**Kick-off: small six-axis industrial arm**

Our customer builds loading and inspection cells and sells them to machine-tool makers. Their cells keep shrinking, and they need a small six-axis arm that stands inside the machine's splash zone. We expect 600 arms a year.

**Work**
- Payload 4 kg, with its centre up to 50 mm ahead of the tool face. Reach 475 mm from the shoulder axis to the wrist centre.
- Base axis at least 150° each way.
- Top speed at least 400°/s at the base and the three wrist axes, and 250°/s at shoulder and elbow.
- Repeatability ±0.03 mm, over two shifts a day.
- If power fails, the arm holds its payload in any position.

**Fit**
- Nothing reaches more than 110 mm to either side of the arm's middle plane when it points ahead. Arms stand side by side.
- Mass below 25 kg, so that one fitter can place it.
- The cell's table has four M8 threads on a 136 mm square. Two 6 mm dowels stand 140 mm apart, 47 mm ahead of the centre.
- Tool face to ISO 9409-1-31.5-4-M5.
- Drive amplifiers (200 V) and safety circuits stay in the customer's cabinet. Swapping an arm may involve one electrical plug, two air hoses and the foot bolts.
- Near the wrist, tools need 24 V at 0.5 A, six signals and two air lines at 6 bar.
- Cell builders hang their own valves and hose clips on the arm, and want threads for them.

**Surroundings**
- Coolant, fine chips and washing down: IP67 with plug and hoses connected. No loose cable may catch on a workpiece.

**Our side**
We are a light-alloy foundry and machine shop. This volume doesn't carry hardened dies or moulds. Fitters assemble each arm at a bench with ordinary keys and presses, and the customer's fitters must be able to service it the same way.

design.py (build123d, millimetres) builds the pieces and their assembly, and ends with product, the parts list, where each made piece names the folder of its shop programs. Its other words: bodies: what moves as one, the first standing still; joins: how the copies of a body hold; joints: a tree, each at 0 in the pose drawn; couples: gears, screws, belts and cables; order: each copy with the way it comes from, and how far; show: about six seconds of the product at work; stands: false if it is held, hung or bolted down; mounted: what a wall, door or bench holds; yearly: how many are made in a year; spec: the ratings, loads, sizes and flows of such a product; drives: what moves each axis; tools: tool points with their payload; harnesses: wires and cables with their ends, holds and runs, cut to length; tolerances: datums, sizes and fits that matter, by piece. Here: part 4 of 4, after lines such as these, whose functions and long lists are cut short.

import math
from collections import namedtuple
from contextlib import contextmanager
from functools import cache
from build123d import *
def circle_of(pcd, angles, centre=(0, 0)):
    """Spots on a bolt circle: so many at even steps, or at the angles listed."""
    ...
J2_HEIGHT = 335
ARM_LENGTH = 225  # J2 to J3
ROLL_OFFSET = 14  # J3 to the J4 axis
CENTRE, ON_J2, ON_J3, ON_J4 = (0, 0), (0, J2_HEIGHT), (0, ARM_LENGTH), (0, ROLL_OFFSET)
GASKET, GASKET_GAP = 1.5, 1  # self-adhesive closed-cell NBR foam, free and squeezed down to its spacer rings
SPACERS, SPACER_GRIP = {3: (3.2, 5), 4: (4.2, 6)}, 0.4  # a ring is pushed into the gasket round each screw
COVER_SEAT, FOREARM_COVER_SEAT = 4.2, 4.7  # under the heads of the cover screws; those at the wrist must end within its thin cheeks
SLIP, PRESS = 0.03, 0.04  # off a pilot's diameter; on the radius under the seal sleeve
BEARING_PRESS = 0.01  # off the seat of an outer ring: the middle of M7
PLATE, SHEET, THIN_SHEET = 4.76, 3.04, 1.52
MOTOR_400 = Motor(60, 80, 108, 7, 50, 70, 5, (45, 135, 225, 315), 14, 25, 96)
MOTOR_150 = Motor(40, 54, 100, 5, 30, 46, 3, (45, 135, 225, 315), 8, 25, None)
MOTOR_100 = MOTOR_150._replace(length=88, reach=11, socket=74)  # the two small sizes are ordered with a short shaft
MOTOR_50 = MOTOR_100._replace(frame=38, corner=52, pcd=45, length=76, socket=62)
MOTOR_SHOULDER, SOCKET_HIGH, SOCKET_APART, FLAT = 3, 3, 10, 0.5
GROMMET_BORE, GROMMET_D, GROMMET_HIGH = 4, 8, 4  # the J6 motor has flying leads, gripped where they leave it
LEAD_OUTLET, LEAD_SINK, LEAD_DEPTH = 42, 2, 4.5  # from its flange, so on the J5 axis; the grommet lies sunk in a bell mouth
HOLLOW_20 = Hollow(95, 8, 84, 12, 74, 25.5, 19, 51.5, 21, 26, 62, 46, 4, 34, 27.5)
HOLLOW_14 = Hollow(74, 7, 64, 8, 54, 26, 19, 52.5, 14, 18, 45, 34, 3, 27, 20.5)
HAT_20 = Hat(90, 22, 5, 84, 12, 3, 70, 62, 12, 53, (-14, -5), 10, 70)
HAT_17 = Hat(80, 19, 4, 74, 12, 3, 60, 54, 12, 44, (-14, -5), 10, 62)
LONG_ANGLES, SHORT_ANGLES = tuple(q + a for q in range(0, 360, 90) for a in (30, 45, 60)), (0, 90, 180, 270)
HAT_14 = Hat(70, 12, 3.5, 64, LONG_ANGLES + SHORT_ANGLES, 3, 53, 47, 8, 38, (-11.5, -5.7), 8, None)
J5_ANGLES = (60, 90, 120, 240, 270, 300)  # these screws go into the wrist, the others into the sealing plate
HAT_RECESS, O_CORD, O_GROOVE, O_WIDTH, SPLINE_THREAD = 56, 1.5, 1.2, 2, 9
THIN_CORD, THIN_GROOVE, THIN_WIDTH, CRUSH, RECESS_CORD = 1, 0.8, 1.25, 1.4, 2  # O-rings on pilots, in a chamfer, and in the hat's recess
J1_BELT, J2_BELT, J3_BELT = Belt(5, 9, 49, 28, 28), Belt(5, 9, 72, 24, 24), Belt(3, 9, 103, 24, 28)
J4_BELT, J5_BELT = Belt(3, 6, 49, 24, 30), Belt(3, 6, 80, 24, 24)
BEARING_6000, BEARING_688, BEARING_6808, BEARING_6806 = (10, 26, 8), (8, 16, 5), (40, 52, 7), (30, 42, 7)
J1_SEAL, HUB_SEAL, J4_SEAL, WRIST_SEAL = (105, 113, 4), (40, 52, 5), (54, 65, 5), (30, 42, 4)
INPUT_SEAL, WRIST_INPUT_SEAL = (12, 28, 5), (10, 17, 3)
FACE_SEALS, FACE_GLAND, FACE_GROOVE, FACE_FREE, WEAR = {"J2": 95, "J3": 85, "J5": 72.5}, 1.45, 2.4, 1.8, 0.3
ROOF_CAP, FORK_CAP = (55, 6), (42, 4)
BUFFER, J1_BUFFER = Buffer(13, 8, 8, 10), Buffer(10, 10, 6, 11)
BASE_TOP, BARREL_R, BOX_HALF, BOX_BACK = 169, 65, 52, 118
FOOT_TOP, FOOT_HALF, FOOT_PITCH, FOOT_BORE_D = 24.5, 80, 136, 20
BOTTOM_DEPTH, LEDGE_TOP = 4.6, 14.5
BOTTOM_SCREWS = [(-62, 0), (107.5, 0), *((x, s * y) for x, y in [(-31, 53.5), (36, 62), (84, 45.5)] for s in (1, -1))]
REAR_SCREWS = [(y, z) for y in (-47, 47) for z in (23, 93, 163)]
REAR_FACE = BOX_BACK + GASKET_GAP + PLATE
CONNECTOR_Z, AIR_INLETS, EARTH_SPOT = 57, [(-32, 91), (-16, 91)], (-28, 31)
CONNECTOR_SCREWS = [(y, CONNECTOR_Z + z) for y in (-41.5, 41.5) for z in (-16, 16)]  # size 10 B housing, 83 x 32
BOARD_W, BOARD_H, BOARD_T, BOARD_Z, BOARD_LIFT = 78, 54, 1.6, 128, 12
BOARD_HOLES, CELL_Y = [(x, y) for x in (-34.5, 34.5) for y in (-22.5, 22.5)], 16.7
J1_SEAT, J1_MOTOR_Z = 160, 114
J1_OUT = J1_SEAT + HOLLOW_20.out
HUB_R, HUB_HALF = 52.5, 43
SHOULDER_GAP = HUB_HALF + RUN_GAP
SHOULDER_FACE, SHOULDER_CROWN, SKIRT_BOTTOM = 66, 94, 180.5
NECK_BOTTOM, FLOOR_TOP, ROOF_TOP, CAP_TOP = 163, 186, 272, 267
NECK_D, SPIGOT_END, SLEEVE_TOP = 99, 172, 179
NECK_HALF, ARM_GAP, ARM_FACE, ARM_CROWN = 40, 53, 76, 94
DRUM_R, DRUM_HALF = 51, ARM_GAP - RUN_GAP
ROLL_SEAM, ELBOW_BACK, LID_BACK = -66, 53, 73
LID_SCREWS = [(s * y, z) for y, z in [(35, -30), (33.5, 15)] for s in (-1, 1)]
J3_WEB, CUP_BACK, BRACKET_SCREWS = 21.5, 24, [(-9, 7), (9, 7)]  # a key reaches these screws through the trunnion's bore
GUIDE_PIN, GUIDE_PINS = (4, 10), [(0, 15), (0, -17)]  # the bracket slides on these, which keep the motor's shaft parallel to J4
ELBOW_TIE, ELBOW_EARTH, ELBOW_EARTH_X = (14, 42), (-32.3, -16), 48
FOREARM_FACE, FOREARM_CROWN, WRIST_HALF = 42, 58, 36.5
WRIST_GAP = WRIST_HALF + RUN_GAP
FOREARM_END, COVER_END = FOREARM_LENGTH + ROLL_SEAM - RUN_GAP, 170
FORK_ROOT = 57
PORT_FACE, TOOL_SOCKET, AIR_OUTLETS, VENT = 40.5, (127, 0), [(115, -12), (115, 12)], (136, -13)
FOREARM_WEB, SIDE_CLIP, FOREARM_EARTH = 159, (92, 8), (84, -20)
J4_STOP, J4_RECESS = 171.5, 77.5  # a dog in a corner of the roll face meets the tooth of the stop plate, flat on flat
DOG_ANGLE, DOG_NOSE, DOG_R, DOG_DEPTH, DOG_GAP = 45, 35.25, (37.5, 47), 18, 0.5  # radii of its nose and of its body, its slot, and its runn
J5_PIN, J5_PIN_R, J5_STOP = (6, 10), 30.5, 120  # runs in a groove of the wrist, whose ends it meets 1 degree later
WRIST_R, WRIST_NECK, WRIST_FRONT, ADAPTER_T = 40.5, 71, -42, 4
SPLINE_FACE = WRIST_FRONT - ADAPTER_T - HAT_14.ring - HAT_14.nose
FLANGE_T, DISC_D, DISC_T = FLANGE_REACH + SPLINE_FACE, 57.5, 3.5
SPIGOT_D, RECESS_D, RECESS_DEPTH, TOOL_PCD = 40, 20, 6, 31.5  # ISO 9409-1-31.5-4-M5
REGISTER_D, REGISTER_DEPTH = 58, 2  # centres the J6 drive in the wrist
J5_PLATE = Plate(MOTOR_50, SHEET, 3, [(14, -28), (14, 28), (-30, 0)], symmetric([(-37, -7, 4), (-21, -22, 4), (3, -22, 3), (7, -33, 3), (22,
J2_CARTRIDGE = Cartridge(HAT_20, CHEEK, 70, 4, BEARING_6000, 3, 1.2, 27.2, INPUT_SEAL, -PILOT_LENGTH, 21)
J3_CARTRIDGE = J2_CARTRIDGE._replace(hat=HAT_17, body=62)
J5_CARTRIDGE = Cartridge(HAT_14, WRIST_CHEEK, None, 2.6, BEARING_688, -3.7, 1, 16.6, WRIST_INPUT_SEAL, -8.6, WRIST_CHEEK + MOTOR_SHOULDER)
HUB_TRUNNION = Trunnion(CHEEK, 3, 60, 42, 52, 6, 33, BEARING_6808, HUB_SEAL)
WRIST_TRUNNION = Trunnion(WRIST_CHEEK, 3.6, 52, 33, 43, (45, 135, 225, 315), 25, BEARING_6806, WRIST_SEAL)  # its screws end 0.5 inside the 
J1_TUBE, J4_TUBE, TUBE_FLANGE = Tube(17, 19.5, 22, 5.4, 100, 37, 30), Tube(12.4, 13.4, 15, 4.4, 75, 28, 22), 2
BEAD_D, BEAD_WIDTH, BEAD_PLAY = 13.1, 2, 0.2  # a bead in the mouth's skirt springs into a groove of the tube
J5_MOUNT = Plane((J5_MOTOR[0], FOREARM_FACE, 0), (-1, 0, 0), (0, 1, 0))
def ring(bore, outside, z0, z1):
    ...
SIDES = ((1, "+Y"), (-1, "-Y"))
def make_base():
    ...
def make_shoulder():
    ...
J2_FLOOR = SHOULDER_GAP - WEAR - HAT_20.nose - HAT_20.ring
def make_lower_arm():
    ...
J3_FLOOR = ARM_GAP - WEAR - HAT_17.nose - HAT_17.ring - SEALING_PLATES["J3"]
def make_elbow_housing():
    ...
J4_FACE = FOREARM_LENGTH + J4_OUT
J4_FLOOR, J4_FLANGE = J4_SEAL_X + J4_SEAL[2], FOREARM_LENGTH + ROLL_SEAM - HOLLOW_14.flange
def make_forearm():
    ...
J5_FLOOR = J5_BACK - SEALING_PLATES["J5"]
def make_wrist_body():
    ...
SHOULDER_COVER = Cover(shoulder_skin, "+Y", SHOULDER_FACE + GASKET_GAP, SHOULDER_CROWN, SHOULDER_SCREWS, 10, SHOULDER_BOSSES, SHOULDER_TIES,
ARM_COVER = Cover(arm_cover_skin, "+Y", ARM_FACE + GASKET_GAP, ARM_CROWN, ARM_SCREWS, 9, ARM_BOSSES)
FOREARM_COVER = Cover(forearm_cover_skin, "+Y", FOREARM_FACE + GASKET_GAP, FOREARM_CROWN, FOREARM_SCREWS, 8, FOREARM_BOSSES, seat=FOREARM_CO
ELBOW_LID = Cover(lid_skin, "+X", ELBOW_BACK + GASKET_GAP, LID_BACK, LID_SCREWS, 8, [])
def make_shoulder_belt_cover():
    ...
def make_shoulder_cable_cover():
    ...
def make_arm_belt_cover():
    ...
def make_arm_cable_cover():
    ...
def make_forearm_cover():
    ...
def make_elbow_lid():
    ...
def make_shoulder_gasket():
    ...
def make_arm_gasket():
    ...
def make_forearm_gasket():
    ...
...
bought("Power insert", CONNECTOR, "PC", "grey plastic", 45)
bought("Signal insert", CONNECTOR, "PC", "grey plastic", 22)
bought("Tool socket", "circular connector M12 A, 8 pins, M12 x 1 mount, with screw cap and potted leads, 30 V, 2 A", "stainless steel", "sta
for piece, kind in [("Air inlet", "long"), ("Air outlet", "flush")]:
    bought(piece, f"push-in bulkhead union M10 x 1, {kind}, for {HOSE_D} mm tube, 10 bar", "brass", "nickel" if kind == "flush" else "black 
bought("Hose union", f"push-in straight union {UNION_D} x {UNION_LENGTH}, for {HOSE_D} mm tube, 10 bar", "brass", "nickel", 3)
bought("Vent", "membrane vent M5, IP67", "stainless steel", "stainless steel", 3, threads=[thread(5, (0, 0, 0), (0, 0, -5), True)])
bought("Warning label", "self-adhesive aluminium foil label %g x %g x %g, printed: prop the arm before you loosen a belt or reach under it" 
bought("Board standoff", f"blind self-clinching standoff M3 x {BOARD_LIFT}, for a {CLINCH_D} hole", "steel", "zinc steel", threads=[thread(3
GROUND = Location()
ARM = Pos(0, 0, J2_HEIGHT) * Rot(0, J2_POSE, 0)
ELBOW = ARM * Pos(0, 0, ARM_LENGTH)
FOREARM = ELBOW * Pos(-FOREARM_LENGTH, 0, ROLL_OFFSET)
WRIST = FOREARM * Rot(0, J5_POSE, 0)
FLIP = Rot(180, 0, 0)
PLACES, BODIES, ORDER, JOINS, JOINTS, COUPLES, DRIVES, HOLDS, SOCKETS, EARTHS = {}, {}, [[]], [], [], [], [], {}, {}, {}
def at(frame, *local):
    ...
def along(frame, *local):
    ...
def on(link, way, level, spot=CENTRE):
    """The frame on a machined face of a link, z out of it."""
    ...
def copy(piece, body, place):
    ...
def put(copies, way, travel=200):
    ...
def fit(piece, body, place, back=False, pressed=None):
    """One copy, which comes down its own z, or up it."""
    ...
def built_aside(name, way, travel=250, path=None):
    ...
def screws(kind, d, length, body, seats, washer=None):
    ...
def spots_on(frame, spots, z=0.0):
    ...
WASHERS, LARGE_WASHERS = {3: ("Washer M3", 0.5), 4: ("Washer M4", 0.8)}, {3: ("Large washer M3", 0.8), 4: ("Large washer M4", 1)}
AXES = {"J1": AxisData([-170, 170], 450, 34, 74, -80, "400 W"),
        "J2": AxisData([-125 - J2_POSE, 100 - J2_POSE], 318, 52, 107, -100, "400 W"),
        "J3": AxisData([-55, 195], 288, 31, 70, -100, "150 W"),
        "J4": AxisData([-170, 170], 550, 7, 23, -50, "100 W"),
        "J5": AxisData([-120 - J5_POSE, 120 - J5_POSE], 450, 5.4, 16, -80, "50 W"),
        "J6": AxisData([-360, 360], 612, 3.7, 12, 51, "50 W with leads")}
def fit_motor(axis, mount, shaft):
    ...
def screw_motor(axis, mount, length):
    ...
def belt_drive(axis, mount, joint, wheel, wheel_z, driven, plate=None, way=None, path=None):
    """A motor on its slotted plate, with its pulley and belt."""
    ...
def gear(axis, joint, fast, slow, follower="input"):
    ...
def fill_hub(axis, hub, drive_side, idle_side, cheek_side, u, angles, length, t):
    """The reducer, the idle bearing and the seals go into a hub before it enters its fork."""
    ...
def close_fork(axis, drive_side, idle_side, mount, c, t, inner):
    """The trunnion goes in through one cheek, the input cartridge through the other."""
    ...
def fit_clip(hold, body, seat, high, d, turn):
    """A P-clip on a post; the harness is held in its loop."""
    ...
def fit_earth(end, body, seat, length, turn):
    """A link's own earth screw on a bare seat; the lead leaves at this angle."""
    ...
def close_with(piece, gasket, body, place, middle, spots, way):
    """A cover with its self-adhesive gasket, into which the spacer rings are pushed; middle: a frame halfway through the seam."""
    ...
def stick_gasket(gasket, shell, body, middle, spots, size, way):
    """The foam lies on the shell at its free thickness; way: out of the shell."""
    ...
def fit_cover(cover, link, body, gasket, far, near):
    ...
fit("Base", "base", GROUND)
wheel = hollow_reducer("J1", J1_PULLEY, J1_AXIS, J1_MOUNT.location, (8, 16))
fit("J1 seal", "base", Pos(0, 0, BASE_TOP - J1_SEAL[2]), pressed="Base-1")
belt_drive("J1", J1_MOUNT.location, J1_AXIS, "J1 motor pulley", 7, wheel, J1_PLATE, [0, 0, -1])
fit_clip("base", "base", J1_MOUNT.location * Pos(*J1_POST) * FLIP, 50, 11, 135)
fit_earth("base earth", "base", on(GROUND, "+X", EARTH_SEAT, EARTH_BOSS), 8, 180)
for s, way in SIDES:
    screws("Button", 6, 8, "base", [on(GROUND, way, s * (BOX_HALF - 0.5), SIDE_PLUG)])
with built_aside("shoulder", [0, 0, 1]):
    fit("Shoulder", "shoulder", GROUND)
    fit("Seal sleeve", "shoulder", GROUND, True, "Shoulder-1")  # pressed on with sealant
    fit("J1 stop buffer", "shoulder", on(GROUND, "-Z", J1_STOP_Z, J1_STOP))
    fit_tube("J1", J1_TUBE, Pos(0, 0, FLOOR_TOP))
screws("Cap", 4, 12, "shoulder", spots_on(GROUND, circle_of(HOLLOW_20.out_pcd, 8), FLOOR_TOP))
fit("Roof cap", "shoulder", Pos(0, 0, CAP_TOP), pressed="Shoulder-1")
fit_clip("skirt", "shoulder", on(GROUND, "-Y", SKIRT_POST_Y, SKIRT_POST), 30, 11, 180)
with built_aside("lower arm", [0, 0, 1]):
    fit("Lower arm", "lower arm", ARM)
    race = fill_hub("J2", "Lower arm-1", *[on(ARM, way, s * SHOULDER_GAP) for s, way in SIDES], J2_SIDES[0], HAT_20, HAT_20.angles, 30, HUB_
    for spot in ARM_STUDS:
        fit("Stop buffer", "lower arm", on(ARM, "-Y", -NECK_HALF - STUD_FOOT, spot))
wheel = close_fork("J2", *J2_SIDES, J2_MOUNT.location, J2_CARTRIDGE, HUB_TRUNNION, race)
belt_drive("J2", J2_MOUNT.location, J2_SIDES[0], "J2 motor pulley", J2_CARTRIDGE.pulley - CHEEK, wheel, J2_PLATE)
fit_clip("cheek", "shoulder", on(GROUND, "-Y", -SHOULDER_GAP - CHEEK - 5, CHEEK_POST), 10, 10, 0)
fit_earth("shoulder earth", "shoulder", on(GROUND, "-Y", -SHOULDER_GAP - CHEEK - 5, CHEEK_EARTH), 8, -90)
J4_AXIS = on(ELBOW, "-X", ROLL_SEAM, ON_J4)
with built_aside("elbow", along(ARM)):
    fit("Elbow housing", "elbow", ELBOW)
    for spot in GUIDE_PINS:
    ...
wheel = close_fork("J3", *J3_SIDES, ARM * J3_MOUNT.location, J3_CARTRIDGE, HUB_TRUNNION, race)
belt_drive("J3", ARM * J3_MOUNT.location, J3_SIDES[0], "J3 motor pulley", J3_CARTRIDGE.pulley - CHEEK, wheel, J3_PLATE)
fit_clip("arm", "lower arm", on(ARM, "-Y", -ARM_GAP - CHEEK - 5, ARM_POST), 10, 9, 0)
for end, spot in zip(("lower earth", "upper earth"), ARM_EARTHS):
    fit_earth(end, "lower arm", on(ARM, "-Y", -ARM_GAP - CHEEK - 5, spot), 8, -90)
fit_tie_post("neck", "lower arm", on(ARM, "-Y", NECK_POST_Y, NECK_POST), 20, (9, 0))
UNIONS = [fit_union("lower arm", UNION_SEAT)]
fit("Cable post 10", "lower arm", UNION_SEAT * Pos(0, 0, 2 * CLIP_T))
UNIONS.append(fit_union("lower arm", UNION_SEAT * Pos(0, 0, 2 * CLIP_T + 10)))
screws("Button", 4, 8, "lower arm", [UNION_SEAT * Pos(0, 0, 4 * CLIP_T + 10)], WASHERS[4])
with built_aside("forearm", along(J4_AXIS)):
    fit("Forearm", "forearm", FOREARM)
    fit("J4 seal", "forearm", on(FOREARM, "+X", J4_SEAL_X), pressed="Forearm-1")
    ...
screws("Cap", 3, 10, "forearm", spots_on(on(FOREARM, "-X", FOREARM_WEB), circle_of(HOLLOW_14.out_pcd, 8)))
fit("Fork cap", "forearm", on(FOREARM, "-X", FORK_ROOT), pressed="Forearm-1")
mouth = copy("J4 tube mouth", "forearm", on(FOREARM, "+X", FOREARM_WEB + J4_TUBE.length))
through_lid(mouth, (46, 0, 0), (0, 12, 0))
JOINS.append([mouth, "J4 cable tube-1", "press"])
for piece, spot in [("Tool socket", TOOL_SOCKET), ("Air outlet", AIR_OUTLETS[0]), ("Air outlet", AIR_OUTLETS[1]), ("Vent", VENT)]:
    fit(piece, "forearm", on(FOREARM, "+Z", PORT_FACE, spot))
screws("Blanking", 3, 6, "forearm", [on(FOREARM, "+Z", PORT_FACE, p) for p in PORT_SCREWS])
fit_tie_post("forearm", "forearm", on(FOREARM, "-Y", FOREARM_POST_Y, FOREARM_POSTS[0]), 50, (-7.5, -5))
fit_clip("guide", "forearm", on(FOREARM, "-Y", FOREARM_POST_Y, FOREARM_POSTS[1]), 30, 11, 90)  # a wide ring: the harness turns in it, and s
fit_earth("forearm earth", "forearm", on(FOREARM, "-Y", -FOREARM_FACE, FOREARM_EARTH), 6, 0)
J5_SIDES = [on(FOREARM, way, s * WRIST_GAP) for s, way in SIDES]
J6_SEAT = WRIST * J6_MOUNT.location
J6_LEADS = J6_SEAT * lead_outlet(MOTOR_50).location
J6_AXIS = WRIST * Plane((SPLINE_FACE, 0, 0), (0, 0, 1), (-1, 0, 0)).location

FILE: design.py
with built_aside("wrist", along(J4_AXIS)):
    fit("Wrist body", "wrist", WRIST)
    with built_aside("J6 drive", along(J6_AXIS)):
        fit_motor("J6", J6_SEAT, J6_AXIS * Pos(0, 0, SPLINE_FACE - WRIST_FRONT))
        GROMMET = fit("Lead grommet", "wrist", J6_LEADS, pressed=SOCKETS["J6"][0])
        with built_aside("J6 adapter", along(J6_SEAT)):
            adapter = fit("J6 motor adapter", "wrist", J6_SEAT)
            fit("J6 input seal", "wrist", J6_SEAT * Pos(0, 0, J6_SEAL_TOP) * FLIP, pressed=adapter)
        screw_motor("J6", J6_SEAT, 10)
        put([copy("J6 flexspline", "wrist", J6_AXIS), copy("J6 circular spline", "flange", J6_AXIS)], along(J6_AXIS))
        screws("Cap", 3, 16, "wrist", spots_on(J6_AXIS, circle_of(HAT_14.pcd, SHORT_ANGLES), -HAT_14.nose))
        fit("J6 wave generator", "J6 rotor", J6_AXIS)
        screws("Button", 3, 10, "J6 rotor", [J6_AXIS * Pos(0, 0, HAT_14.wave[1])], LARGE_WASHERS[3])
    screws("Cap", 3, 22, "wrist", spots_on(J6_AXIS, circle_of(HAT_14.pcd, LONG_ANGLES), -HAT_14.nose))
    fit(f"Pilot O ring {HAT_14.pilot}", "flange", J6_AXIS * Pos(0, 0, -THIN_WIDTH / 2))
    fit("Tool flange", "flange", J6_AXIS)
    screws("Sunk", 3, 8, "flange", spots_on(J6_AXIS, circle_of(HAT_14.spline_pcd, HAT_14.spline_screws), DISC_T))
    race = fill_hub("J5", "Wrist body-1", *[on(WRIST, way, s * WRIST_GAP) for s, way in SIDES], J5_SIDES[0], HAT_14, J5_ANGLES, 20, WRIST_TRUNNION)
wheel = close_fork("J5", *J5_SIDES, FOREARM * J5_MOUNT.location, J5_CARTRIDGE, WRIST_TRUNNION, race)
belt_drive("J5", FOREARM * J5_MOUNT.location, J5_SIDES[0], "Wrist pulley", MOTOR_SHOULDER, wheel, J5_PLATE)
gear("J6", J6_AXIS, "J6 wave generator-1", "J6 circular spline-1", "rotor")
JOINS.append([fit("J5 stop pin", "forearm", on(FOREARM, "-Y", J5_PIN[1] - FOREARM_FACE, (J5_PIN_R, 0))), "Forearm-1", "glue"])  # retaining compound holds the pin and seals its hole
LAST_CLIP_SCREW = fit_clip("side", "forearm", on(FOREARM, "-Y", -FOREARM_FACE, SIDE_CLIP), 0, 5, -90)

# ---- Rear plate with the connector and the board, then the covers
REAR = on(GROUND, "+X", BOX_BACK + GASKET_GAP)
SOCKET_SEAT = on(GROUND, "+X", REAR_FACE, (0, CONNECTOR_Z))
BOARD_PLACE = Plane((REAR_FACE - BOARD_LIFT, 0, BOARD_Z), (0, -1, 0), (-1, 0, 0)).location
with built_aside("rear plate", [1, 0, 0]):
    fit("Rear plate", "base", REAR)
    for spot in BOARD_SPOTS:
        fit("Board standoff", "base", on(GROUND, "-X", REAR_FACE, spot), True, "Rear plate-1")  # clinched before the plate is coated, with its head sunk flush
    put([copy(piece, "base", SOCKET_SEAT * Rot(0, 0, turn)) for piece, turn in
         [("Connector housing", 0), ("Connector lever", 0), ("Connector lever", 180), ("Power insert", 0), ("Signal insert", 0)]], [1, 0, 0])
    screws("Cap", 4, 10, "base", spots_on(REAR, CONNECTOR_SCREWS, PLATE + 5), WASHERS[4])
    for spot in AIR_INLETS:
        fit("Air inlet", "base", on(GROUND, "+X", REAR_FACE, spot))
    fit("Encoder board", "base", BOARD_PLACE)
    screws("Button", 3, 5, "base", spots_on(BOARD_PLACE, BOARD_HOLES, BOARD_T))
    fit_earth("earth", "base", on(GROUND, "-X", BOX_BACK + GASKET_GAP, EARTH_SPOT), 6, 0)
    stick_gasket("Rear gasket", "Rear plate-1", "base", REAR * Pos(0, 0, -GASKET_GAP / 2), REAR_SCREWS, 4, [-1, 0, 0])
screws("Button", 4, 12, "base", spots_on(REAR, REAR_SCREWS, PLATE))
close_with("Bottom plate", "Bottom gasket", "base", Pos(0, 0, BOTTOM_DEPTH - GASKET_GAP - THIN_SHEET), Pos(0, 0, BOTTOM_DEPTH - GASKET_GAP / 2), BOTTOM_SCREWS, [0, 0, -1])
screws("Button", 3, 8, "base", [on(GROUND, "-Z", BOTTOM_DEPTH - GASKET_GAP - THIN_SHEET, p) for p in BOTTOM_SCREWS])
fit_cover(SHOULDER_COVER, GROUND, "shoulder", "Shoulder gasket", "Shoulder belt cover", "Shoulder cable cover")
JOINS.append([fit("Warning label", "shoulder", on(GROUND, "+Y", SHOULDER_CROWN, LABEL_SPOT)), "Shoulder belt cover-1", "glue"])
fit_cover(ARM_COVER, ARM, "lower arm", "Arm gasket", "Arm belt cover", "Arm cable cover")
fit_cover(FOREARM_COVER, FOREARM, "forearm", "Forearm gasket", "Forearm cover", "Forearm cover")
close_with("Elbow lid", "Lid gasket", "elbow", ELBOW, on(ELBOW, "+X", ELBOW_BACK + GASKET_GAP / 2), LID_SCREWS, along(ELBOW, 1, 0, 0))
screws("Cover", 3, 10, "elbow", [on(ELBOW, "+X", ELBOW_LID.face + COVER_SEAT, p) for p in LID_SCREWS])


# ======== Harness. The controller stands in a cabinet of its own; all lines end at the connector on the base.
# Rails from the cabinet: six servo amplifiers, 200 V three-phase, each to its motor through the power insert
#   (J1, J2 2.8 A, 8.4 A peak, AWG22; J3 1.5 A, 4.5 A peak, AWG24; J4 1.1 A, J5, J6 0.8 A, AWG26);
#   24 V, 0.3 A from each amplifier's brake output to its motor's brake, in the same plug;
#   5 V, 0.6 A through the signal insert to the encoder board, and from its 1.1 A fuse to the six encoders;
#   24 V, 0.5 A and six signals through the signal insert to the tool socket.
# The board's 3.6 V cell keeps the encoders' turn counts. Each encoder answers its amplifier on a twisted RS-485 pair.
# All low-voltage lines are screened along the arm: the encoders' screens end on the board's standoffs, the tool's on the socket's shell.
# An earth lead of its own runs from the connector's leading contact to a screw in each link, and on to the frames of the J4, J5 and J6 motors.
# The lower and the upper harness part under the arm's cable cover, those of wrist and tool under the forearm's.
# Each is finished and tested on the bench; its housings pass the tubes one after the other. The runs over the joints are braided and greased.
# The stop buttons on cabinet and pendant cut the amplifiers and the 24 V of the brakes, which then close by their springs.
def on_plane(place, copy_name, by, **more):
    return {"on": copy_name, "by": by, "at": at(place), "out": along(place), "row": along(place, 1, 0, 0), **more}


def pins_round(place, d, names):
    return {str(name): at(place, *p, 0) for name, p in zip(names, circle_of(d, len(names)))}


def plug_pair(name, by, body, place, below, above):
    """An inline pair between two harnesses, whose leads leave it down and up the place's z."""
    for harness, other, frame in [(below, above, place * FLIP), (above, below, place)]:
        ENDS[harness][name] = {"body": body, "by": by, "at": at(frame), "out": along(frame), "row": along(frame, 1, 0, 0), "mates": f"{other}.{name}", "keyed": KEYED}


def cable(kind, d, start, end, cores):
    return {"kind": f"{kind}, PTFE robot cable", "d": d, "from": start, "to": end, "cores": [[net, str(a), str(b), *more] for net, a, b, *more in cores]}


def motor_wires(axis, start, first_pin, end, frame=None):
    """Three phases, the frame and the brake; frame: the source of an earth lead that does not come from the amplifier."""
    gauge, amps = PHASES[axis]
    leads = [("U", gauge, "red", amps), ("V", gauge, "white", amps), ("W", gauge, "black", amps), ("FG", gauge, "green-yellow", 0), ("BRAKE+", "AWG26", "yellow", 0.3), ("BRAKE-", "AWG26", "blue", 0.3)]
    wires = [[f"{axis}_{net}", f"{start}.{first_pin + k}", f"{end}.{k + 1}", f"{size} {colour} {FLEX}", load] for k, (net, size, colour, load) in enumerate(leads)]
    if frame:
        wires[3] = ["PE", frame, f"{end}.4", f"AWG22 green-yellow {FLEX}"]
    return wires


def encoder_cables(k, start, end, shift=0):
    """Supply and data pair under one screen; the J6 motor's own leads, which flex over J5, are two thinner cables."""
    supply = [("+5V", 1, "red", 0.1), ("GND", 2, "black", 0.1), ("VBAT", 3, "brown", 0)]
    data = [(f"SD{k}A", 5, "blue", 0.01), (f"SD{k}B", 6, "violet", 0.01)]
    kinds = [("3x0.05 screened", 1.8, supply), ("2x0.05 screened twisted pair", 1.6, data)] if shift else [("5x0.05 screened, with a twisted pair", 2.1, supply + data)]
    return [cable(kind, d, start, end, [(net, pin, pin + shift, *more) for net, pin, *more in cores + [("SHIELD", 4, "grey", 0)]]) for kind, d, cores in kinds]


FLEX, KEYED, ARM_PAIR_Z, FOREARM_PAIR_Z = "flex PTFE 600 V", "numbered sleeves and stepped lengths", 119, -2
PHASES = {"J1": ("AWG22", 2.8), "J2": ("AWG22", 2.8), "J3": ("AWG24", 1.5), "J4": ("AWG26", 1.1), "J5": ("AWG26", 0.8), "J6": ("AWG26", 0.8)}
TOOL_BACK, LEAD_ROOT = on(FOREARM, "-Z", PORT_FACE - SOCKET_BELOW, TOOL_SOCKET), J6_LEADS * Pos(0, 0, -LEAD_DEPTH)
EARTH_CHAINS = {"Lower": ["base earth", "shoulder earth", "lower earth"], "Upper": ["upper earth", "elbow earth", "forearm earth"]}
FRAME_EARTHS = {"J4": "elbow earth.1", "J5": "forearm earth.1", "J6": "forearm earth.1"}
ENDS = {"Lower": {"board": {"board": "Encoder board-1", "ref": "J7"},
                  "earth contact": on_plane(SOCKET_SEAT * Pos(INSERTS["power"][0], 0, 0) * Pos(*EARTH_TERMINAL) * FLIP, "Power insert-1", "ferrule", pitch=5)},
        "Upper": {},
        "Wrist": {"motor 6": on_plane(LEAD_ROOT, SOCKETS["J6"][0], "lead", pins=pins_round(LEAD_ROOT, 3, range(1, 13)))},
        "Tool": {"tool": on_plane(TOOL_BACK, "Tool socket-1", "lead", pins=pins_round(TOOL_BACK, 5.5, range(1, 11)))}}
WIRES, CABLES = ({harness: [] for harness in ENDS} for _ in range(2))

# Connector, board and earth
for kind, contacts, amps in [("power", "heavy-duty 42", 10), ("signal", "D-sub 25", 4)]:
    ENDS["Lower"][kind] = on_plane(SOCKET_SEAT * Pos(INSERTS[kind][0], 0, INSERT_BACK) * FLIP, "Connector housing-1", contacts, drawn=f"{kind.title()} insert-1", amps=amps)
WIRES["Lower"] += [["PE", f"earth contact.{pin}", f"{end}.1", "1.5 mm2 green-yellow"] for pin, end in enumerate(("earth", "base earth"), 1)]
WIRES["Lower"] += [["GND", "signal.13", "board.13", "AWG26 black PTFE", 0.6], ["+5V_IN", "signal.14", "board.14", "AWG26 red PTFE", 0.6]]
for end, terminal in EARTHS.items():
    ENDS["Upper" if end in EARTH_CHAINS["Upper"] else "Lower"][end] = terminal
for harness, chain in EARTH_CHAINS.items():
    WIRES[harness] += [["PE", f"{a}.1", f"{b}.1", f"0.75 mm2 green-yellow {FLEX}"] for a, b in zip(chain, chain[1:])]

# Motors and encoders
plug_pair("wrist power", "Nano-Fit 2x3", "forearm", on(FOREARM, "+Z", FOREARM_PAIR_Z, (141, -47)), "Upper", "Wrist")
plug_pair("wrist encoder", "PicoBlade 6", "forearm", on(FOREARM, "+Z", FOREARM_PAIR_Z, (142, -39)), "Upper", "Wrist")
WIRES["Wrist"] += motor_wires("J6", "wrist power", 1, "motor 6", "wrist power.4")
CABLES["Wrist"] += encoder_cables(6, "wrist encoder", "motor 6", 6)
for k, axis in enumerate(AXES, 1):
    harness, power, pin, encoder = "Lower", "power", 6 * k - 5, f"board {k}"
    ENDS[harness][encoder] = {"board": "Encoder board-1", "ref": f"J{k}", "keyed": KEYED}
    CABLES[harness].append(cable("2x0.08 twisted pair", 1.6, "signal", "board", [(f"SD{k}A", 2 * k - 1, 14 - 2 * k, "blue", 0.01), (f"SD{k}B", 2 * k, 13 - 2 * k, "violet", 0.01)]))
    if k > 3:
        for name, by, y in [(f"power {k}", "Nano-Fit 2x3", -71), (f"signal {k}", "PicoBlade 6", -79.5)]:
            plug_pair(name, by, "lower arm", on(ARM, "+Z", ARM_PAIR_Z, (13 + 11 * (k - 4), y)), "Lower", "Upper")
        WIRES[harness] += [w for w in motor_wires(axis, power, pin, f"power {k}") if not w[0].endswith("FG")]
        CABLES[harness] += encoder_cables(k, encoder, f"signal {k}")
        harness, power, pin, encoder = "Upper", f"power {k}", 1, f"signal {k}"
    if axis == "J6":
        WIRES[harness] += motor_wires(axis, power, pin, "wrist power", FRAME_EARTHS[axis])
        CABLES[harness] += encoder_cables(k, encoder, "wrist encoder")
    else:
        motor, mouths = SOCKETS[axis]
        ENDS[harness].update({f"motor {k}": on_plane(mouths[0], motor, "Nano-Fit 2x3", keyed=KEYED), f"encoder {k}": on_plane(mouths[1], motor, "JST GH 6")})
        WIRES[harness] += motor_wires(axis, power, pin, f"motor {k}", FRAME_EARTHS.get(axis))
        CABLES[harness] += encoder_cables(k, encoder, f"encoder {k}")

# Two hoses and two screened cables for the tool; the socket's ninth and tenth lead go to its shell
TOOL_LINES = [[("IO1", "white"), ("24V", "brown"), ("IO2", "green"), ("IO3", "yellow")], [("IO4", "grey"), ("IO5", "pink"), ("0V", "blue"), ("IO6", "red")]]
for k, quad in enumerate(TOOL_LINES, 1):
    ENDS["Lower"][f"air in {k}"] = on_plane(on(GROUND, "-X", REAR_FACE - UNION_BELOW, AIR_INLETS[k - 1]), f"Air inlet-{k}", "fitting")
    ENDS["Upper"][f"air out {k}"] = on_plane(on(FOREARM, "-Z", PORT_FACE - UNION_BELOW, AIR_OUTLETS[k - 1]), f"Air outlet-{k}", "fitting", after=f"Air outlet-{k}")
    for harness, end, frame in [("Lower", f"air in {k}", UNIONS[k - 1] * FLIP), ("Upper", f"air out {k}", UNIONS[k - 1])]:
        ENDS[harness][f"union {k}"] = on_plane(frame * Pos(0, 0, UNION_LENGTH / 2), f"Hose union-{k}", "fitting")
        CABLES[harness].append({"kind": f"PU hose {HOSE_D}x2", "d": HOSE_D, "from": end, "to": f"union {k}"})
    plug_pair(f"lines {k}", "PicoBlade 5", "lower arm", on(ARM, "+Z", ARM_PAIR_Z, (4 + 11 * k, -85.5)), "Lower", "Upper")
    plug_pair(f"tool {k}", "PicoBlade 5", "forearm", on(FOREARM, "+Z", FOREARM_PAIR_Z, (143, -21 - 6 * k)), "Upper", "Tool")
    lines = [(f"TOOL_{net}", pin, colour, 0.5 if "V" in net else 0.1) for pin, (net, colour) in enumerate([*quad, ("SHIELD", "black")], 1)]
    CABLES["Lower"].append(cable("4x0.08 screened", 2.1, "signal", f"lines {k}", [(net, 10 + 4 * k + pin if pin < 5 else 23, pin, *more) for net, pin, *more in lines]))
    CABLES["Upper"].append(cable("4x0.08 screened", 2.1, f"lines {k}", f"tool {k}", [(net, pin, pin, *more) for net, pin, *more in lines]))
    WIRES["Tool"] += [[net, f"tool {k}.{pin}", f"tool.{4 * k - 4 + pin if pin < 5 else 8 + k}", f"AWG28 {colour} PTFE", amps] for net, pin, colour, amps in lines]

HOLDS.update({"elbow": {"tie": "Elbow tie plate-1", "at": at(ELBOW, ELBOW_TIE[0], 11.5, ELBOW_TIE[1]), "along": along(ELBOW, 1, 0, 0)},
              "wrist": {"by": GROMMET, "at": at(J6_LEADS, 0, 0, -GROMMET_HIGH / 2), "along": along(J6_LEADS)},
              "power side": {"at": [62, -39, 54], "along": [-1, 0, 0]},
              "signal side": {"at": [91, -12, 72], "along": [0, -1, 0]},
              "fan": {"at": [92, 6, 92], "along": [0, 0, -1]}})

RUNS = {
    "Lower": [["earth contact", 60, "earth"],
              ["earth contact", 70, "base earth"],
              ["base earth", 100, [92, -10, 32], [85, -38, 45], "power side"],
              ["power", 70, [90, -33, 55], "power side"],
              ["air in 1", 75, "power side"],
              ["air in 2", 80, [90, -34, 78], "power side"],
              ["signal", 86, "board"],
              ["signal", 50, "signal side"],
              *([f"board {k}", length, "fan"] for k, length in enumerate((58, 48, 46, 50, 56, 66), 1)),
              ["fan", 28, "signal side"],
              ["signal side", 60, [88, -36, 64], "power side"],
              ["power side", 105, [20, -37, 36], [0, -18, 23], "motor 1"],
              ["power side", 120, [20, -38, 32], [-2, -18, 20], "encoder 1"],
              ["skirt", 85, [-4, -16, 244], [-10, -40, 236], "motor 2"],
              ["skirt", 90, [-6, -16, 242], [-10, -40, 226], "encoder 2"],
              ["shoulder earth", 75, [-12, -70, 262], "cheek"],
              ["neck", 50, "motor 3"],
              ["neck", 62, "encoder 3"],
              ["neck", 100, at(ARM, 40, -66, 100), at(ARM, 44, -66, 125), "lower earth"],
              *(["neck", length, end] for end, length in [("power 4", 40), ("power 5", 42), ("power 6", 48), ("signal 4", 50), ("signal 5", 52), ("signal 6", 56),
                                                          ("lines 1", 55), ("lines 2", 57), ("union 1", 42), ("union 2", 50)])],
    "Upper": [*([end, length, "arm"] for end, length in [("power 4", 36), ("power 5", 40), ("power 6", 46), ("signal 4", 37), ("signal 5", 40), ("signal 6", 48),
                                                         ("lines 1", 37), ("lines 2", 41), ("union 1", 38), ("union 2", 32)]),
              ["upper earth", 55, at(ARM, -2, -76, 140), "arm"],
              ["elbow", 62, at(ELBOW, 40, 6, 28), "motor 4"],
              ["elbow", 70, at(ELBOW, 42, 0, 28), "encoder 4"],
              ["elbow", 92, at(ELBOW, 32, -6, 42), at(ELBOW, 42, -24, 24), "elbow earth"],
              ["forearm", 65, at(FOREARM, 133, -30, -12), "motor 5"],
              ["forearm", 79, at(FOREARM, 134, -32, -10), "encoder 5"],
              ["forearm", 80, at(FOREARM, 124, -32, -8), "air out 1"],
              ["forearm", 100, at(FOREARM, 128, -28, -8), at(FOREARM, 120, -6, 10), "air out 2"],
              ["forearm", 70, at(FOREARM, 122, -40, -22), "forearm earth"],
              *(["forearm", length, end] for end, length in [("wrist power", 50), ("wrist encoder", 44), ("tool 1", 34), ("tool 2", 38)])],
    "Wrist": [["motor 6", 2.5, "wrist"], ["side", 60, "wrist power"], ["side", 65, "wrist encoder"]],
    "Tool": [["tool", 52, "tool 1"], ["tool", 58, "tool 2"]]}
TRUNKS = {
    "Lower": ["power side", 65, [30, -46, 56], "base", 310, [-26, -10, 48], [-32, 16, 30], [-12, 24, 34], [0, 6, 58], [0, 0, 86], [0, 0, 186], "skirt",
              120, [0, -22, 248], [0, -55, 250], "cheek", 250, [0, -72, 318], [0, -50, 334], at(ARM, 2, -15, 5), at(ARM, 30, -4, 40), at(ARM, 15, -20, 76), "neck"],
    "Upper": ["arm", 180, at(ARM, 4, -82, 205), at(ELBOW, 0, -60, 2), at(ELBOW, -6, -30, 18), at(ELBOW, -8, -4, 38), "elbow",
              305, at(ELBOW, 34, 10, 39), at(ELBOW, 42, 4, 26), *(at(ELBOW, x, *ON_J4) for x in range(30, -100, -20)),
              at(FOREARM, 142, 0, 0), at(FOREARM, 130, 0, 0), at(FOREARM, 112, 10, -2), at(FOREARM, 116, 26, -15), at(FOREARM, 132, 16, -26), "forearm"],
    "Wrist": ["wrist", 126, at(FOREARM, 6, -44, 1), at(FOREARM, 40, -49, 8), "side"]}


def harness_of(name):
    runs = RUNS[name] + ([{"via": TRUNKS[name], "cover": "braid"}] if name in TRUNKS else [])
    stops = [stop for run in [*RUNS[name], TRUNKS.get(name, [])] for stop in run]
    return {"name": name, "after": LAST_CLIP_SCREW, "ends": ENDS[name], "holds": {hold: HOLDS[hold] for hold in HOLDS if hold in stops},
            "runs": runs, "wires": WIRES[name], "cables": CABLES[name]}


# The clips and earth screws are listed before the harnesses, but are tightened once these lie in them
HARNESSES = [harness_of(name) for name in ENDS]


def copies(piece, shape):
    return [place * shape for place in PLACES[piece]]


if __name__ == "__main__":
    assembly = Compound(children=[
        *copies("Base", make_base()),  # Base
        *copies("Shoulder", make_shoulder()),  # Shoulder
        *copies("Lower arm", make_lower_arm()),  # Lower arm
        *copies("Elbow housing", make_elbow_housing()),  # Elbow housing
        *copies("Forearm", make_forearm()),  # Forearm
        *copies("Wrist body", make_wrist_body()),  # Wrist body
        *copies("Elbow lid", make_elbow_lid()),  # Elbow lid
        *copies("Forearm cover", make_forearm_cover()),  # Forearm cover
        *copies("Shoulder belt cover", make_shoulder_belt_cover()),  # Shoulder belt cover
        *copies("Shoulder cable cover", make_shoulder_cable_cover()),  # Shoulder cable cover
        *copies("Arm belt cover", make_arm_belt_cover()),  # Arm belt cover
        *copies("Arm cable cover", make_arm_cable_cover()),  # Arm cable cover
        *copies("Shoulder gasket", make_shoulder_gasket()),  # Shoulder gasket
        *copies("Arm gasket", make_arm_gasket()),  # Arm gasket
        *copies("Forearm gasket", make_forearm_gasket()),  # Forearm gasket
        *copies("Lid gasket", make_lid_gasket()),  # Lid gasket
        *copies("Bottom gasket", make_bottom_gasket()),  # Bottom gasket
        *copies("Rear gasket", make_rear_gasket()),  # Rear gasket
        *copies("J2 input housing", make_j2_input_housing()),  # J2 input housing
        *copies("J3 input housing", make_j3_input_housing()),  # J3 input housing
        *copies("J5 input housing", make_j5_input_housing()),  # J5 input housing
        *copies("J1 input pulley", make_j1_input_pulley()),  # J1 input pulley
        *copies("J4 input pulley", make_j4_input_pulley()),  # J4 input pulley
        *copies("Input shaft", make_input_shaft()),  # Input shaft
        *copies("J5 input shaft", make_j5_input_shaft()),  # J5 input shaft
        *copies("J6 motor adapter", make_j6_motor_adapter()),  # J6 motor adapter
        *copies("Tool flange", make_tool_flange()),  # Tool flange
        *copies("Seal sleeve", make_seal_sleeve()),  # Seal sleeve
        *copies("Trunnion", make_trunnion()),  # Trunnion
        *copies("Wrist trunnion", make_wrist_trunnion()),  # Wrist trunnion
        *copies("J1 cable tube", make_j1_cable_tube()),  # J1 cable tube
        *copies("J4 cable tube", make_j4_cable_tube()),  # J4 cable tube
        *copies("J4 tube mouth", make_j4_tube_mouth()),  # J4 tube mouth
        *copies("J1 motor plate", make_j1_motor_plate()),  # J1 motor plate
        *copies("J2 motor plate", make_j2_motor_plate()),  # J2 motor plate
        *copies("J3 motor plate", make_j3_motor_plate()),  # J3 motor plate
        *copies("J4 motor bracket", make_j4_motor_bracket()),  # J4 motor bracket
        *copies("J5 motor plate", make_j5_motor_plate()),  # J5 motor plate
        *copies("Rear plate", make_rear_plate()),  # Rear plate
        *copies("Bottom plate", make_bottom_plate()),  # Bottom plate
        *copies("J5 sealing plate", make_j5_sealing_plate()),  # J5 sealing plate
        *copies("J3 sealing plate", make_j3_sealing_plate()),  # J3 sealing plate
        *copies("J2 wear washer", make_j2_wear_washer()),  # J2 wear washer
        *copies("J3 wear washer", make_j3_wear_washer()),  # J3 wear washer
        *copies("J5 wear washer", make_j5_wear_washer()),  # J5 wear washer
        *copies("J4 stop plate", make_j4_stop_plate()),  # J4 stop plate
        *copies("J4 stop dog", make_j4_stop_dog()),  # J4 stop dog
        *copies("Elbow tie plate", make_elbow_tie_plate()),  # Elbow tie plate
        *copies("Encoder board", make_encoder_board()),  # Encoder board
        *copies("Servo motor 400 W", motor_case(MOTOR_400)),  # Servo motor 400 W
        *copies("Servo rotor 400 W", motor_shaft(MOTOR_400)),  # Servo rotor 400 W
        *copies("Servo motor 150 W", motor_case(MOTOR_150)),  # Servo motor 150 W
        *copies("Servo rotor 150 W", motor_shaft(MOTOR_150)),  # Servo rotor 150 W
        *copies("Servo motor 100 W", motor_case(MOTOR_100)),  # Servo motor 100 W
        *copies("Servo rotor 100 W", motor_shaft(MOTOR_100)),  # Servo rotor 100 W
        *copies("Servo motor 50 W", motor_case(MOTOR_50)),  # Servo motor 50 W
        *copies("Servo rotor 50 W", motor_shaft(MOTOR_50)),  # Servo rotor 50 W
        *copies("Servo motor 50 W with leads", motor_case(MOTOR_50, True)),  # Servo motor 50 W with leads
        *copies("Servo rotor 50 W with leads", motor_shaft(MOTOR_50)),  # Servo rotor 50 W with leads
        *copies("Lead grommet", ring(GROMMET_BORE, GROMMET_D + 0.2, -GROMMET_HIGH, 0)),  # Lead grommet
        *copies("J1 reducer housing", hollow_housing(HOLLOW_20)),  # J1 reducer housing
        *copies("J1 reducer output", hollow_output(HOLLOW_20)),  # J1 reducer output
        *copies("J1 reducer input", hollow_input(HOLLOW_20)),  # J1 reducer input
        *copies("J4 reducer housing", hollow_housing(HOLLOW_14)),  # J4 reducer housing
        *copies("J4 reducer output", hollow_output(HOLLOW_14)),  # J4 reducer output
        *copies("J4 reducer input", hollow_input(HOLLOW_14)),  # J4 reducer input
        *copies("J2 circular spline", hat_spline(HAT_20)),  # J2 circular spline
        *copies("J2 flexspline", hat_flexspline(HAT_20)),  # J2 flexspline
        *copies("J2 wave generator", wave_generator(HAT_20, J2_CARTRIDGE.first + WEAR)),  # J2 wave generator
        *copies("J3 circular spline", hat_spline(HAT_17)),  # J3 circular spline
        *copies("J3 flexspline", hat_flexspline(HAT_17)),  # J3 flexspline
        *copies("J3 wave generator", wave_generator(HAT_17, J3_CARTRIDGE.first + WEAR)),  # J3 wave generator
        *copies("J5 circular spline", hat_spline(HAT_14)),  # J5 circular spline
        *copies("J5 flexspline", hat_flexspline(HAT_14)),  # J5 flexspline
        *copies("J5 wave generator", wave_generator(HAT_14, J5_CARTRIDGE.first + WEAR, 3.1)),  # J5 wave generator
        *copies("J6 circular spline", hat_spline(HAT_14)),  # J6 circular spline
        *copies("J6 flexspline", hat_flexspline(HAT_14)),  # J6 flexspline
        *copies("J6 wave generator", wave_generator(HAT_14, SPLINE_FACE - WRIST_FRONT + MOTOR_SHOULDER)),  # J6 wave generator
        *copies("J1 belt", timing_belt(J1_BELT)),  # J1 belt
        *copies("J2 belt", timing_belt(J2_BELT)),  # J2 belt
        *copies("J3 belt", timing_belt(J3_BELT)),  # J3 belt
        *copies("J4 belt", timing_belt(J4_BELT)),  # J4 belt
        *copies("J5 belt", timing_belt(J5_BELT)),  # J5 belt
        *copies("J1 motor pulley", pulley(*PULLEYS["J1 motor pulley"])),  # J1 motor pulley
        *copies("J2 motor pulley", pulley(*PULLEYS["J2 motor pulley"])),  # J2 motor pulley
        *copies("J2 input pulley", pulley(*PULLEYS["J2 input pulley"])),  # J2 input pulley
        *copies("J3 motor pulley", pulley(*PULLEYS["J3 motor pulley"])),  # J3 motor pulley
        *copies("J3 input pulley", pulley(*PULLEYS["J3 input pulley"])),  # J3 input pulley
        *copies("Wrist pulley", pulley(*PULLEYS["Wrist pulley"])),  # Wrist pulley
        *copies("J5 input pulley", pulley(*PULLEYS["J5 input pulley"])),  # J5 input pulley
        *copies("Bearing 6000 inner ring", bearing_ring(BEARING_6000, True)),  # Bearing 6000 inner ring
        *copies("Bearing 6000 outer ring", bearing_ring(BEARING_6000, False)),  # Bearing 6000 outer ring
        *copies("Bearing 688 inner ring", bearing_ring(BEARING_688, True)),  # Bearing 688 inner ring
        *copies("Bearing 688 outer ring", bearing_ring(BEARING_688, False)),  # Bearing 688 outer ring
        *copies("Bearing 6808 inner ring", bearing_ring(BEARING_6808, True)),  # Bearing 6808 inner ring
        *copies("Bearing 6808 outer ring", bearing_ring(BEARING_6808, False)),  # Bearing 6808 outer ring
        *copies("Bearing 6806 inner ring", bearing_ring(BEARING_6806, True)),  # Bearing 6806 inner ring
        *copies("Bearing 6806 outer ring", bearing_ring(BEARING_6806, False)),  # Bearing 6806 outer ring
        *copies("J1 seal", lip_seal(J1_SEAL)),  # J1 seal
        *copies("Hub seal", lip_seal(HUB_SEAL)),  # Hub seal
        *copies("J4 seal", lip_seal(J4_SEAL)),  # J4 seal
        *copies("Wrist seal", lip_seal(WRIST_SEAL)),  # Wrist seal
        *copies("Input seal", lip_seal(INPUT_SEAL)),  # Input seal
        *copies("J5 input seal", lip_seal(WRIST_INPUT_SEAL)),  # J5 input seal
        *copies("J6 input seal", lip_seal(WRIST_INPUT_SEAL)),  # J6 input seal
        *copies("Roof cap", sealing_cap(*ROOF_CAP)),  # Roof cap
        *copies("Fork cap", sealing_cap(*FORK_CAP)),  # Fork cap
        *copies("J2 O ring", o_ring(*O_RINGS["J2 O ring"])),  # J2 O ring
        *copies("J3 O ring", o_ring(*O_RINGS["J3 O ring"])),  # J3 O ring
        *copies("J4 O ring", o_ring(*O_RINGS["J4 O ring"])),  # J4 O ring
        *copies("J5 O ring", o_ring(*O_RINGS["J5 O ring"])),  # J5 O ring
        *copies("J2 housing O ring", o_ring(*O_RINGS["J2 housing O ring"])),  # J2 housing O ring
        *copies("J3 housing O ring", o_ring(*O_RINGS["J3 housing O ring"])),  # J3 housing O ring
        *copies("Pilot O ring 53", o_ring(*O_RINGS["Pilot O ring 53"])),  # Pilot O ring 53
        *copies("Pilot O ring 44", o_ring(*O_RINGS["Pilot O ring 44"])),  # Pilot O ring 44
        *copies("Pilot O ring 38", o_ring(*O_RINGS["Pilot O ring 38"])),  # Pilot O ring 38
        *copies("Trunnion O ring", o_ring(*O_RINGS["Trunnion O ring"])),  # Trunnion O ring
        *copies("Wrist trunnion O ring", o_ring(*O_RINGS["Wrist trunnion O ring"])),  # Wrist trunnion O ring
        *copies("J2 face seal", face_seal(FACE_SEALS["J2"])),  # J2 face seal
        *copies("J3 face seal", face_seal(FACE_SEALS["J3"])),  # J3 face seal
        *copies("J5 face seal", face_seal(FACE_SEALS["J5"])),  # J5 face seal
        *copies("Circlip 26", circlip(J2_CARTRIDGE, 4.5)),  # Circlip 26
        *copies("Circlip 16", circlip(J5_CARTRIDGE)),  # Circlip 16
        *copies("Washer M3", ring(3.2, 7, 0, 0.5)),  # Washer M3
        *copies("Large washer M3", ring(3.2, 9, 0, 0.8)),  # Large washer M3
        *copies("Washer M4", ring(4.3, 9, 0, 0.8)),  # Washer M4
        *copies("Large washer M4", ring(4.3, 12, 0, 1)),  # Large washer M4
        *copies("Earth lock washer", ring(4.3, 8, 0, 0.8)),  # Earth lock washer
        *copies("Spacer ring M3", ring(*SPACERS[3], 0, GASKET_GAP)),  # Spacer ring M3
        *copies("Spacer ring M4", ring(*SPACERS[4], 0, GASKET_GAP)),  # Spacer ring M4
        *copies("Stop buffer", buffer(BUFFER)),  # Stop buffer
        *copies("J1 stop buffer", buffer(J1_BUFFER)),  # J1 stop buffer
        *copies("Guide pin", dowel(*GUIDE_PIN)),  # Guide pin
        *copies("J5 stop pin", dowel(*J5_PIN)),  # J5 stop pin
        *copies("Cable post 10", standoff(10)),  # Cable post 10
        *copies("Cable post 20", standoff(20)),  # Cable post 20
        *copies("Cable post 30", standoff(30)),  # Cable post 30
        *copies("Cable post 50", standoff(50)),  # Cable post 50
        *copies("Cable clip 5", p_clip(5)),  # Cable clip 5
        *copies("Cable clip 8", p_clip(8)),  # Cable clip 8
        *copies("Cable clip 9", p_clip(9)),  # Cable clip 9
        *copies("Cable clip 10", p_clip(10)),  # Cable clip 10
        *copies("Cable clip 11", p_clip(11)),  # Cable clip 11
        *copies("Connector housing", connector_housing()),  # Connector housing
        *copies("Connector lever", connector_lever()),  # Connector lever
        *copies("Power insert", connector_insert("power")),  # Power insert
        *copies("Signal insert", connector_insert("signal")),  # Signal insert
        *copies("Tool socket", fitting(12, SOCKET_BELOW, 14, [(12, 8), (14, 8), (14, 15), (13, 15.5)])),  # Tool socket
        *copies("Air inlet", fitting(10, UNION_BELOW, 12, [(10, 14), (6, 14), (6, 16), (9, 16), (9, 19)], HOSE_D)),  # Air inlet
        *copies("Air outlet", fitting(10, UNION_BELOW, 11, [(10, 1), (7, 1), (7, 5)], HOSE_D)),  # Air outlet
        *copies("Hose union", hose_union()),  # Hose union
        *copies("Vent", fitting(5, 5, 7, [(6.5, 0), (6.5, 7.5), (5.5, 8)])),  # Vent
        *copies("Board standoff", clinch_standoff()),  # Board standoff
        *copies("Warning label", warning_label()),  # Warning label
        *copies("Blanking screw M3x6, thread lock", screw("ISO7380", 3, 6)),  # Blanking screw M3x6, thread lock
        *copies("Blanking screw M6x8, thread lock", screw("ISO7380", 6, 8)),  # Blanking screw M6x8, thread lock
        *copies("Button screw M3x5, thread lock", screw("ISO7380", 3, 5)),  # Button screw M3x5, thread lock
        *copies("Button screw M3x6, thread lock", screw("ISO7380", 3, 6)),  # Button screw M3x6, thread lock
        *copies("Button screw M3x8, thread lock", screw("ISO7380", 3, 8)),  # Button screw M3x8, thread lock
        *copies("Button screw M3x10, thread lock", screw("ISO7380", 3, 10)),  # Button screw M3x10, thread lock
        *copies("Button screw M3x12, thread lock", screw("ISO7380", 3, 12)),  # Button screw M3x12, thread lock
        *copies("Button screw M4x8, thread lock", screw("ISO7380", 4, 8)),  # Button screw M4x8, thread lock
        *copies("Button screw M4x12, thread lock", screw("ISO7380", 4, 12)),  # Button screw M4x12, thread lock
        *copies("Button screw M6x8, thread lock", screw("ISO7380", 6, 8)),  # Button screw M6x8, thread lock
        *copies("Cap screw M3x8, thread lock", screw("ISO4762", 3, 8)),  # Cap screw M3x8, thread lock
        *copies("Cap screw M3x10, thread lock", screw("ISO4762", 3, 10)),  # Cap screw M3x10, thread lock
        *copies("Cap screw M3x14, thread lock", screw("ISO4762", 3, 14)),  # Cap screw M3x14, thread lock
        *copies("Cap screw M3x16, thread lock", screw("ISO4762", 3, 16)),  # Cap screw M3x16, thread lock
        *copies("Cap screw M3x20, thread lock", screw("ISO4762", 3, 20)),  # Cap screw M3x20, thread lock
        *copies("Cap screw M3x22, thread lock", screw("ISO4762", 3, 22)),  # Cap screw M3x22, thread lock
        *copies("Cap screw M3x25, thread lock", screw("ISO4762", 3, 25)),  # Cap screw M3x25, thread lock
        *copies("Cap screw M3x30, thread lock", screw("ISO4762", 3, 30)),  # Cap screw M3x30, thread lock
        *copies("Cap screw M4x8, thread lock", screw("ISO4762", 4, 8)),  # Cap screw M4x8, thread lock
        *copies("Cap screw M4x10, thread lock", screw("ISO4762", 4, 10)),  # Cap screw M4x10, thread lock
        *copies("Cap screw M4x12, thread lock", screw("ISO4762", 4, 12)),  # Cap screw M4x12, thread lock
        *copies("Cap screw M4x14, thread lock", screw("ISO4762", 4, 14)),  # Cap screw M4x14, thread lock
        *copies("Cap screw M5x12, thread lock", screw("ISO4762", 5, 12)),  # Cap screw M5x12, thread lock
        *copies("Cover screw M3x10, thread lock", screw("ISO4762", 3, 10)),  # Cover screw M3x10, thread lock
        *copies("Earth screw M4x6, thread lock", screw("ISO7380", 4, 6)),  # Earth screw M4x6, thread lock
        *copies("Earth screw M4x8, thread lock", screw("ISO7380", 4, 8)),  # Earth screw M4x8, thread lock
        *copies("Set screw M3x5, thread lock", screw("ISO4026", 3, 5)),  # Set screw M3x5, thread lock
        *copies("Set screw M4x8, thread lock", screw("ISO4026", 4, 8)),  # Set screw M4x8, thread lock
        *copies("Sunk screw M3x8, thread lock", screw("ISO10642", 3, 8)),  # Sunk screw M3x8, thread lock
        *copies("Sunk screw M3x12, thread lock", screw("ISO10642", 3, 12)),  # Sunk screw M3x12, thread lock
    ])

POSES = [(55, -45, 10, 0, -30, 90), (55, -68, 8, 0, -5, 90), (55, -40, 15, 0, -40, 90), (-10, 0, 45, 90, 60, -180),
         (-120, -45, 10, 0, -30, 180), (-120, -68, 8, 0, -5, 180), (0, 0, 0, 0, 0, 0)]
JOURNAL = [0, 0.01]  # k6 under a ball bearing, whose lower limit is 0.001 over size
PILOT = [0, 0.02]  # g6, on a pilot as it is drawn
IN_LINE = {"J2": 0.03, "J3": 0.04, "J5": 0.025}  # zone of a fork's trunnion bore; the play of the two pilots and the journal takes it up


def held(*where, **limits):
    return {"at": [round(v, 3) for v in where], **limits}


def fork_fits(c, t, gap, z, in_line):
    """A fork's two bores, its running faces, and the seats of its cartridge and trunnion."""
    r = (c.body or c.hat.pilot) / 2
    return [held(0, gap + c.cheek, z + r + 2, place=0.03), held(0, gap + 2, z + r, size="H7"), held(0, -gap - 2, z + t.pilot / 2, size="H7", position=in_line),
            held(0, gap, z + r + 10, place=0.04, ra=1.6), held(0, -gap, z + r + 10, place=0.1), held(0, -gap - t.cheek, z + t.pilot / 2 + 3, place=0.05)]


def hub_fits(u, t, floor, half):
    """The seat and bore of a hub's reducer, the seat of its idle bearing, and both its ends."""
    return [held(*Vector(u.pcd / 2, floor, 0).rotate(Axis.Y, 75), place=0.03), held(0, floor + 5, u.od / 2, size="H7"),
            held(0, 8 - half, (t.bearing[1] - BEARING_PRESS) / 2, size="JS7", position=0.04), held(0, half, u.od / 2 + 0.9, place=0.03), held(0, -half, u.od / 2 + 0.9, place=0.1)]


def housing_fits(c):
    seats = [held(c.hat.pilot / 2 + 1, 0, 0, place=0.02), held((c.body - SLIP) / 2, 0, c.cheek / 2, size=PILOT)] if c.body else [held(c.hat.pilot / 2 + 1, 0, c.cheek, place=0.02)]
    return [*seats, held((c.hat.pilot - SLIP) / 2, 0, -2, size=PILOT, position=0.02), held((c.bearing[1] - BEARING_PRESS) / 2, 0, c.first + c.bearing[2], size="JS7", position=0.02),
            held(c.seal[1] / 2, 0, c.nose + 1.5, size="H8")]


def trunnion_fits(t):
    return [held(t.pilot / 2 + 1, 0, t.cheek, place=0.03), held((t.pilot - SLIP) / 2, 0, t.cheek / 2, size=PILOT), held((t.bearing[0] - SLIP) / 2, 0, -3, size="js6", position=0.02, ra=0.4)]

FITS = {  # the first two features of a piece are its datums
    "Base": [held(0, FOOT_HALF - 5, 0, place=0.05), held(HOLLOW_20.body / 2, 0, J1_SEAT - 5, size="H7"), held(0, HOLLOW_20.od / 2 - 1, J1_SEAT, place=0.05),
             held(0, J1_SEAL[1] / 2, BASE_TOP - 2, size="H8", position=0.1)],
    "Shoulder": [*fork_fits(J2_CARTRIDGE, HUB_TRUNNION, SHOULDER_GAP, J2_HEIGHT, IN_LINE["J2"]), held(HOLLOW_20.out_d / 2, 0, J1_OUT - 1, size="H7"),
                 held(0, NECK_D / 2 + PRESS, SPIGOT_END + 3, size="js7"), held(0, ROOF_CAP[0] / 2, CAP_TOP - 3, size="H8")],
    "Lower arm": [*hub_fits(HAT_20, HUB_TRUNNION, J2_FLOOR, HUB_HALF), *fork_fits(J3_CARTRIDGE, HUB_TRUNNION, ARM_GAP, ARM_LENGTH, IN_LINE["J3"])],
    "Elbow housing": [*hub_fits(HAT_17, HUB_TRUNNION, J3_FLOOR, DRUM_HALF), held(ROLL_SEAM + 5, 0, ROLL_OFFSET + HOLLOW_14.body / 2, size="H7"),
                      *(held(x + GUIDE_PIN[0] / 2, J3_WEB + 3, z, size="H7", position=0.04) for x, z in GUIDE_PINS)],
    "Forearm": [*fork_fits(J5_CARTRIDGE, WRIST_TRUNNION, WRIST_GAP, 0, IN_LINE["J5"]), held(J4_FACE + 1, 0, HOLLOW_14.out_d / 2, size="H7"),
                held(J4_FLOOR - 2, 0, J4_SEAL[1] / 2, size="H8"), held(FORK_ROOT + 2, 0, FORK_CAP[0] / 2, size="H8"),
                held(J4_FACE, 0, HOLLOW_14.out_d / 2 - 1, place=0.05), held(J4_FLOOR, 0, DOG_NOSE, place=0.05), held(FOREARM_END - 3, 0, J4_RECESS / 2, size="H11")],
    "Wrist body": [*hub_fits(HAT_14, WRIST_TRUNNION, J5_FLOOR, WRIST_HALF), held(WRIST_FRONT + 1.5, 0, REGISTER_D / 2, size="H7")],
    "J6 motor adapter": [held(HAT_RECESS / 2 + 1, 0, ADAPTER_T, place=0.02), held((HAT_RECESS - SLIP) / 2, 0, ADAPTER_T + 0.5, size=PILOT), held(MOTOR_50.pilot / 2, 0, 2, size="H7", position=0.02),
                         held((REGISTER_D - SLIP) / 2, 0, -1, size=PILOT), held(WRIST_INPUT_SEAL[1] / 2, 0, J6_SEAL_TOP - 1, size="H8")],
    "J2 input housing": housing_fits(J2_CARTRIDGE), "J3 input housing": housing_fits(J3_CARTRIDGE), "J5 input housing": housing_fits(J5_CARTRIDGE),
    "Trunnion": trunnion_fits(HUB_TRUNNION), "Wrist trunnion": trunnion_fits(WRIST_TRUNNION)}
TOLERANCES = {
    **{piece: {"general": "ISO 2768-mK", "datums": [f["at"] for f in fits[:2]], "features": fits} for piece, fits in FITS.items()},
    "Tool flange": {"features": [held(SPIGOT_D / 2, 0, FLANGE_T - 2, size="h8"), held(RECESS_D / 2, 0, FLANGE_T - 2, size="H7"), held((HAT_14.pilot - SLIP) / 2, 0, -1, size=PILOT)]},
    "Seal sleeve": {"features": [held(NECK_D / 2, 0, SPIGOT_END + 3, size="H7"), held(J1_SEAL[0] / 2, 0, BASE_TOP, size="h9", ra=0.4)]},
    "J4 cable tube": {"features": [held(J4_TUBE.d / 2, 0, 2 - J4_TUBE.length, size="js8"), held(BEAD_D / 2, 0, BEAD_GROOVE[1] + 1, size="h10")]},
    "J4 tube mouth": {"features": [held(MOUTH_SEAT[0] / 2, 0, -2, size="JS10"), held(BEAD_D / 2, 0, MOUTH_END + 1.2, size="JS10")]},
    "J4 motor bracket": {"features": [held(x + s * GUIDE_SLOTS[0].width / 2, J3_WEB - 1, z, place=0.02) for x, z in GUIDE_PINS for s in (1, -1)]},
    **{piece: {"features": [held(-c.hat.shaft / 2, 0, c.first + c.bearing[2], size=JOURNAL)]} for piece, c in [("Input shaft", J2_CARTRIDGE), ("J5 input shaft", J5_CARTRIDGE)]},
}

product = {
    "name": "Six-axis industrial robot arm, 4 kg, 475 mm",
    "yearly": 600,
    "pieces": PIECES,
    "bodies": BODIES,
    "joins": JOINS,
    "joints": sorted(JOINTS, key=lambda joint: joint["name"]),
    "couples": COUPLES,
    "drives": sorted(DRIVES, key=lambda drive: drive["joint"]),
    "tools": [{"on": "Tool flange-1", "at": at(J6_AXIS, 0, 0, FLANGE_T), "payload_kg": 4}],
    "harnesses": HARNESSES,
    "order": ORDER[0],
    "show": [{"move": dict(zip(AXES, pose)), "seconds": seconds} for pose, seconds in zip(POSES, (1.1, 0.5, 0.5, 1.2, 1.3, 0.5, 1.3))],
    "stands": False,
    "mounted": ["Base-1"],
    "tolerances": TOLERANCES,
    "spec": {"grams": 21000, "ip": 67, "mates": [["Tool flange-1", "PCD 31.5"]],
             "flows": [{"of": "air", "bar": 6, "in": [REAR_FACE + 10, *inlet], "out": at(FOREARM, *outlet, PORT_FACE + 2), "bore": 2} for inlet, outlet in zip(AIR_INLETS, AIR_OUTLETS)]},
}
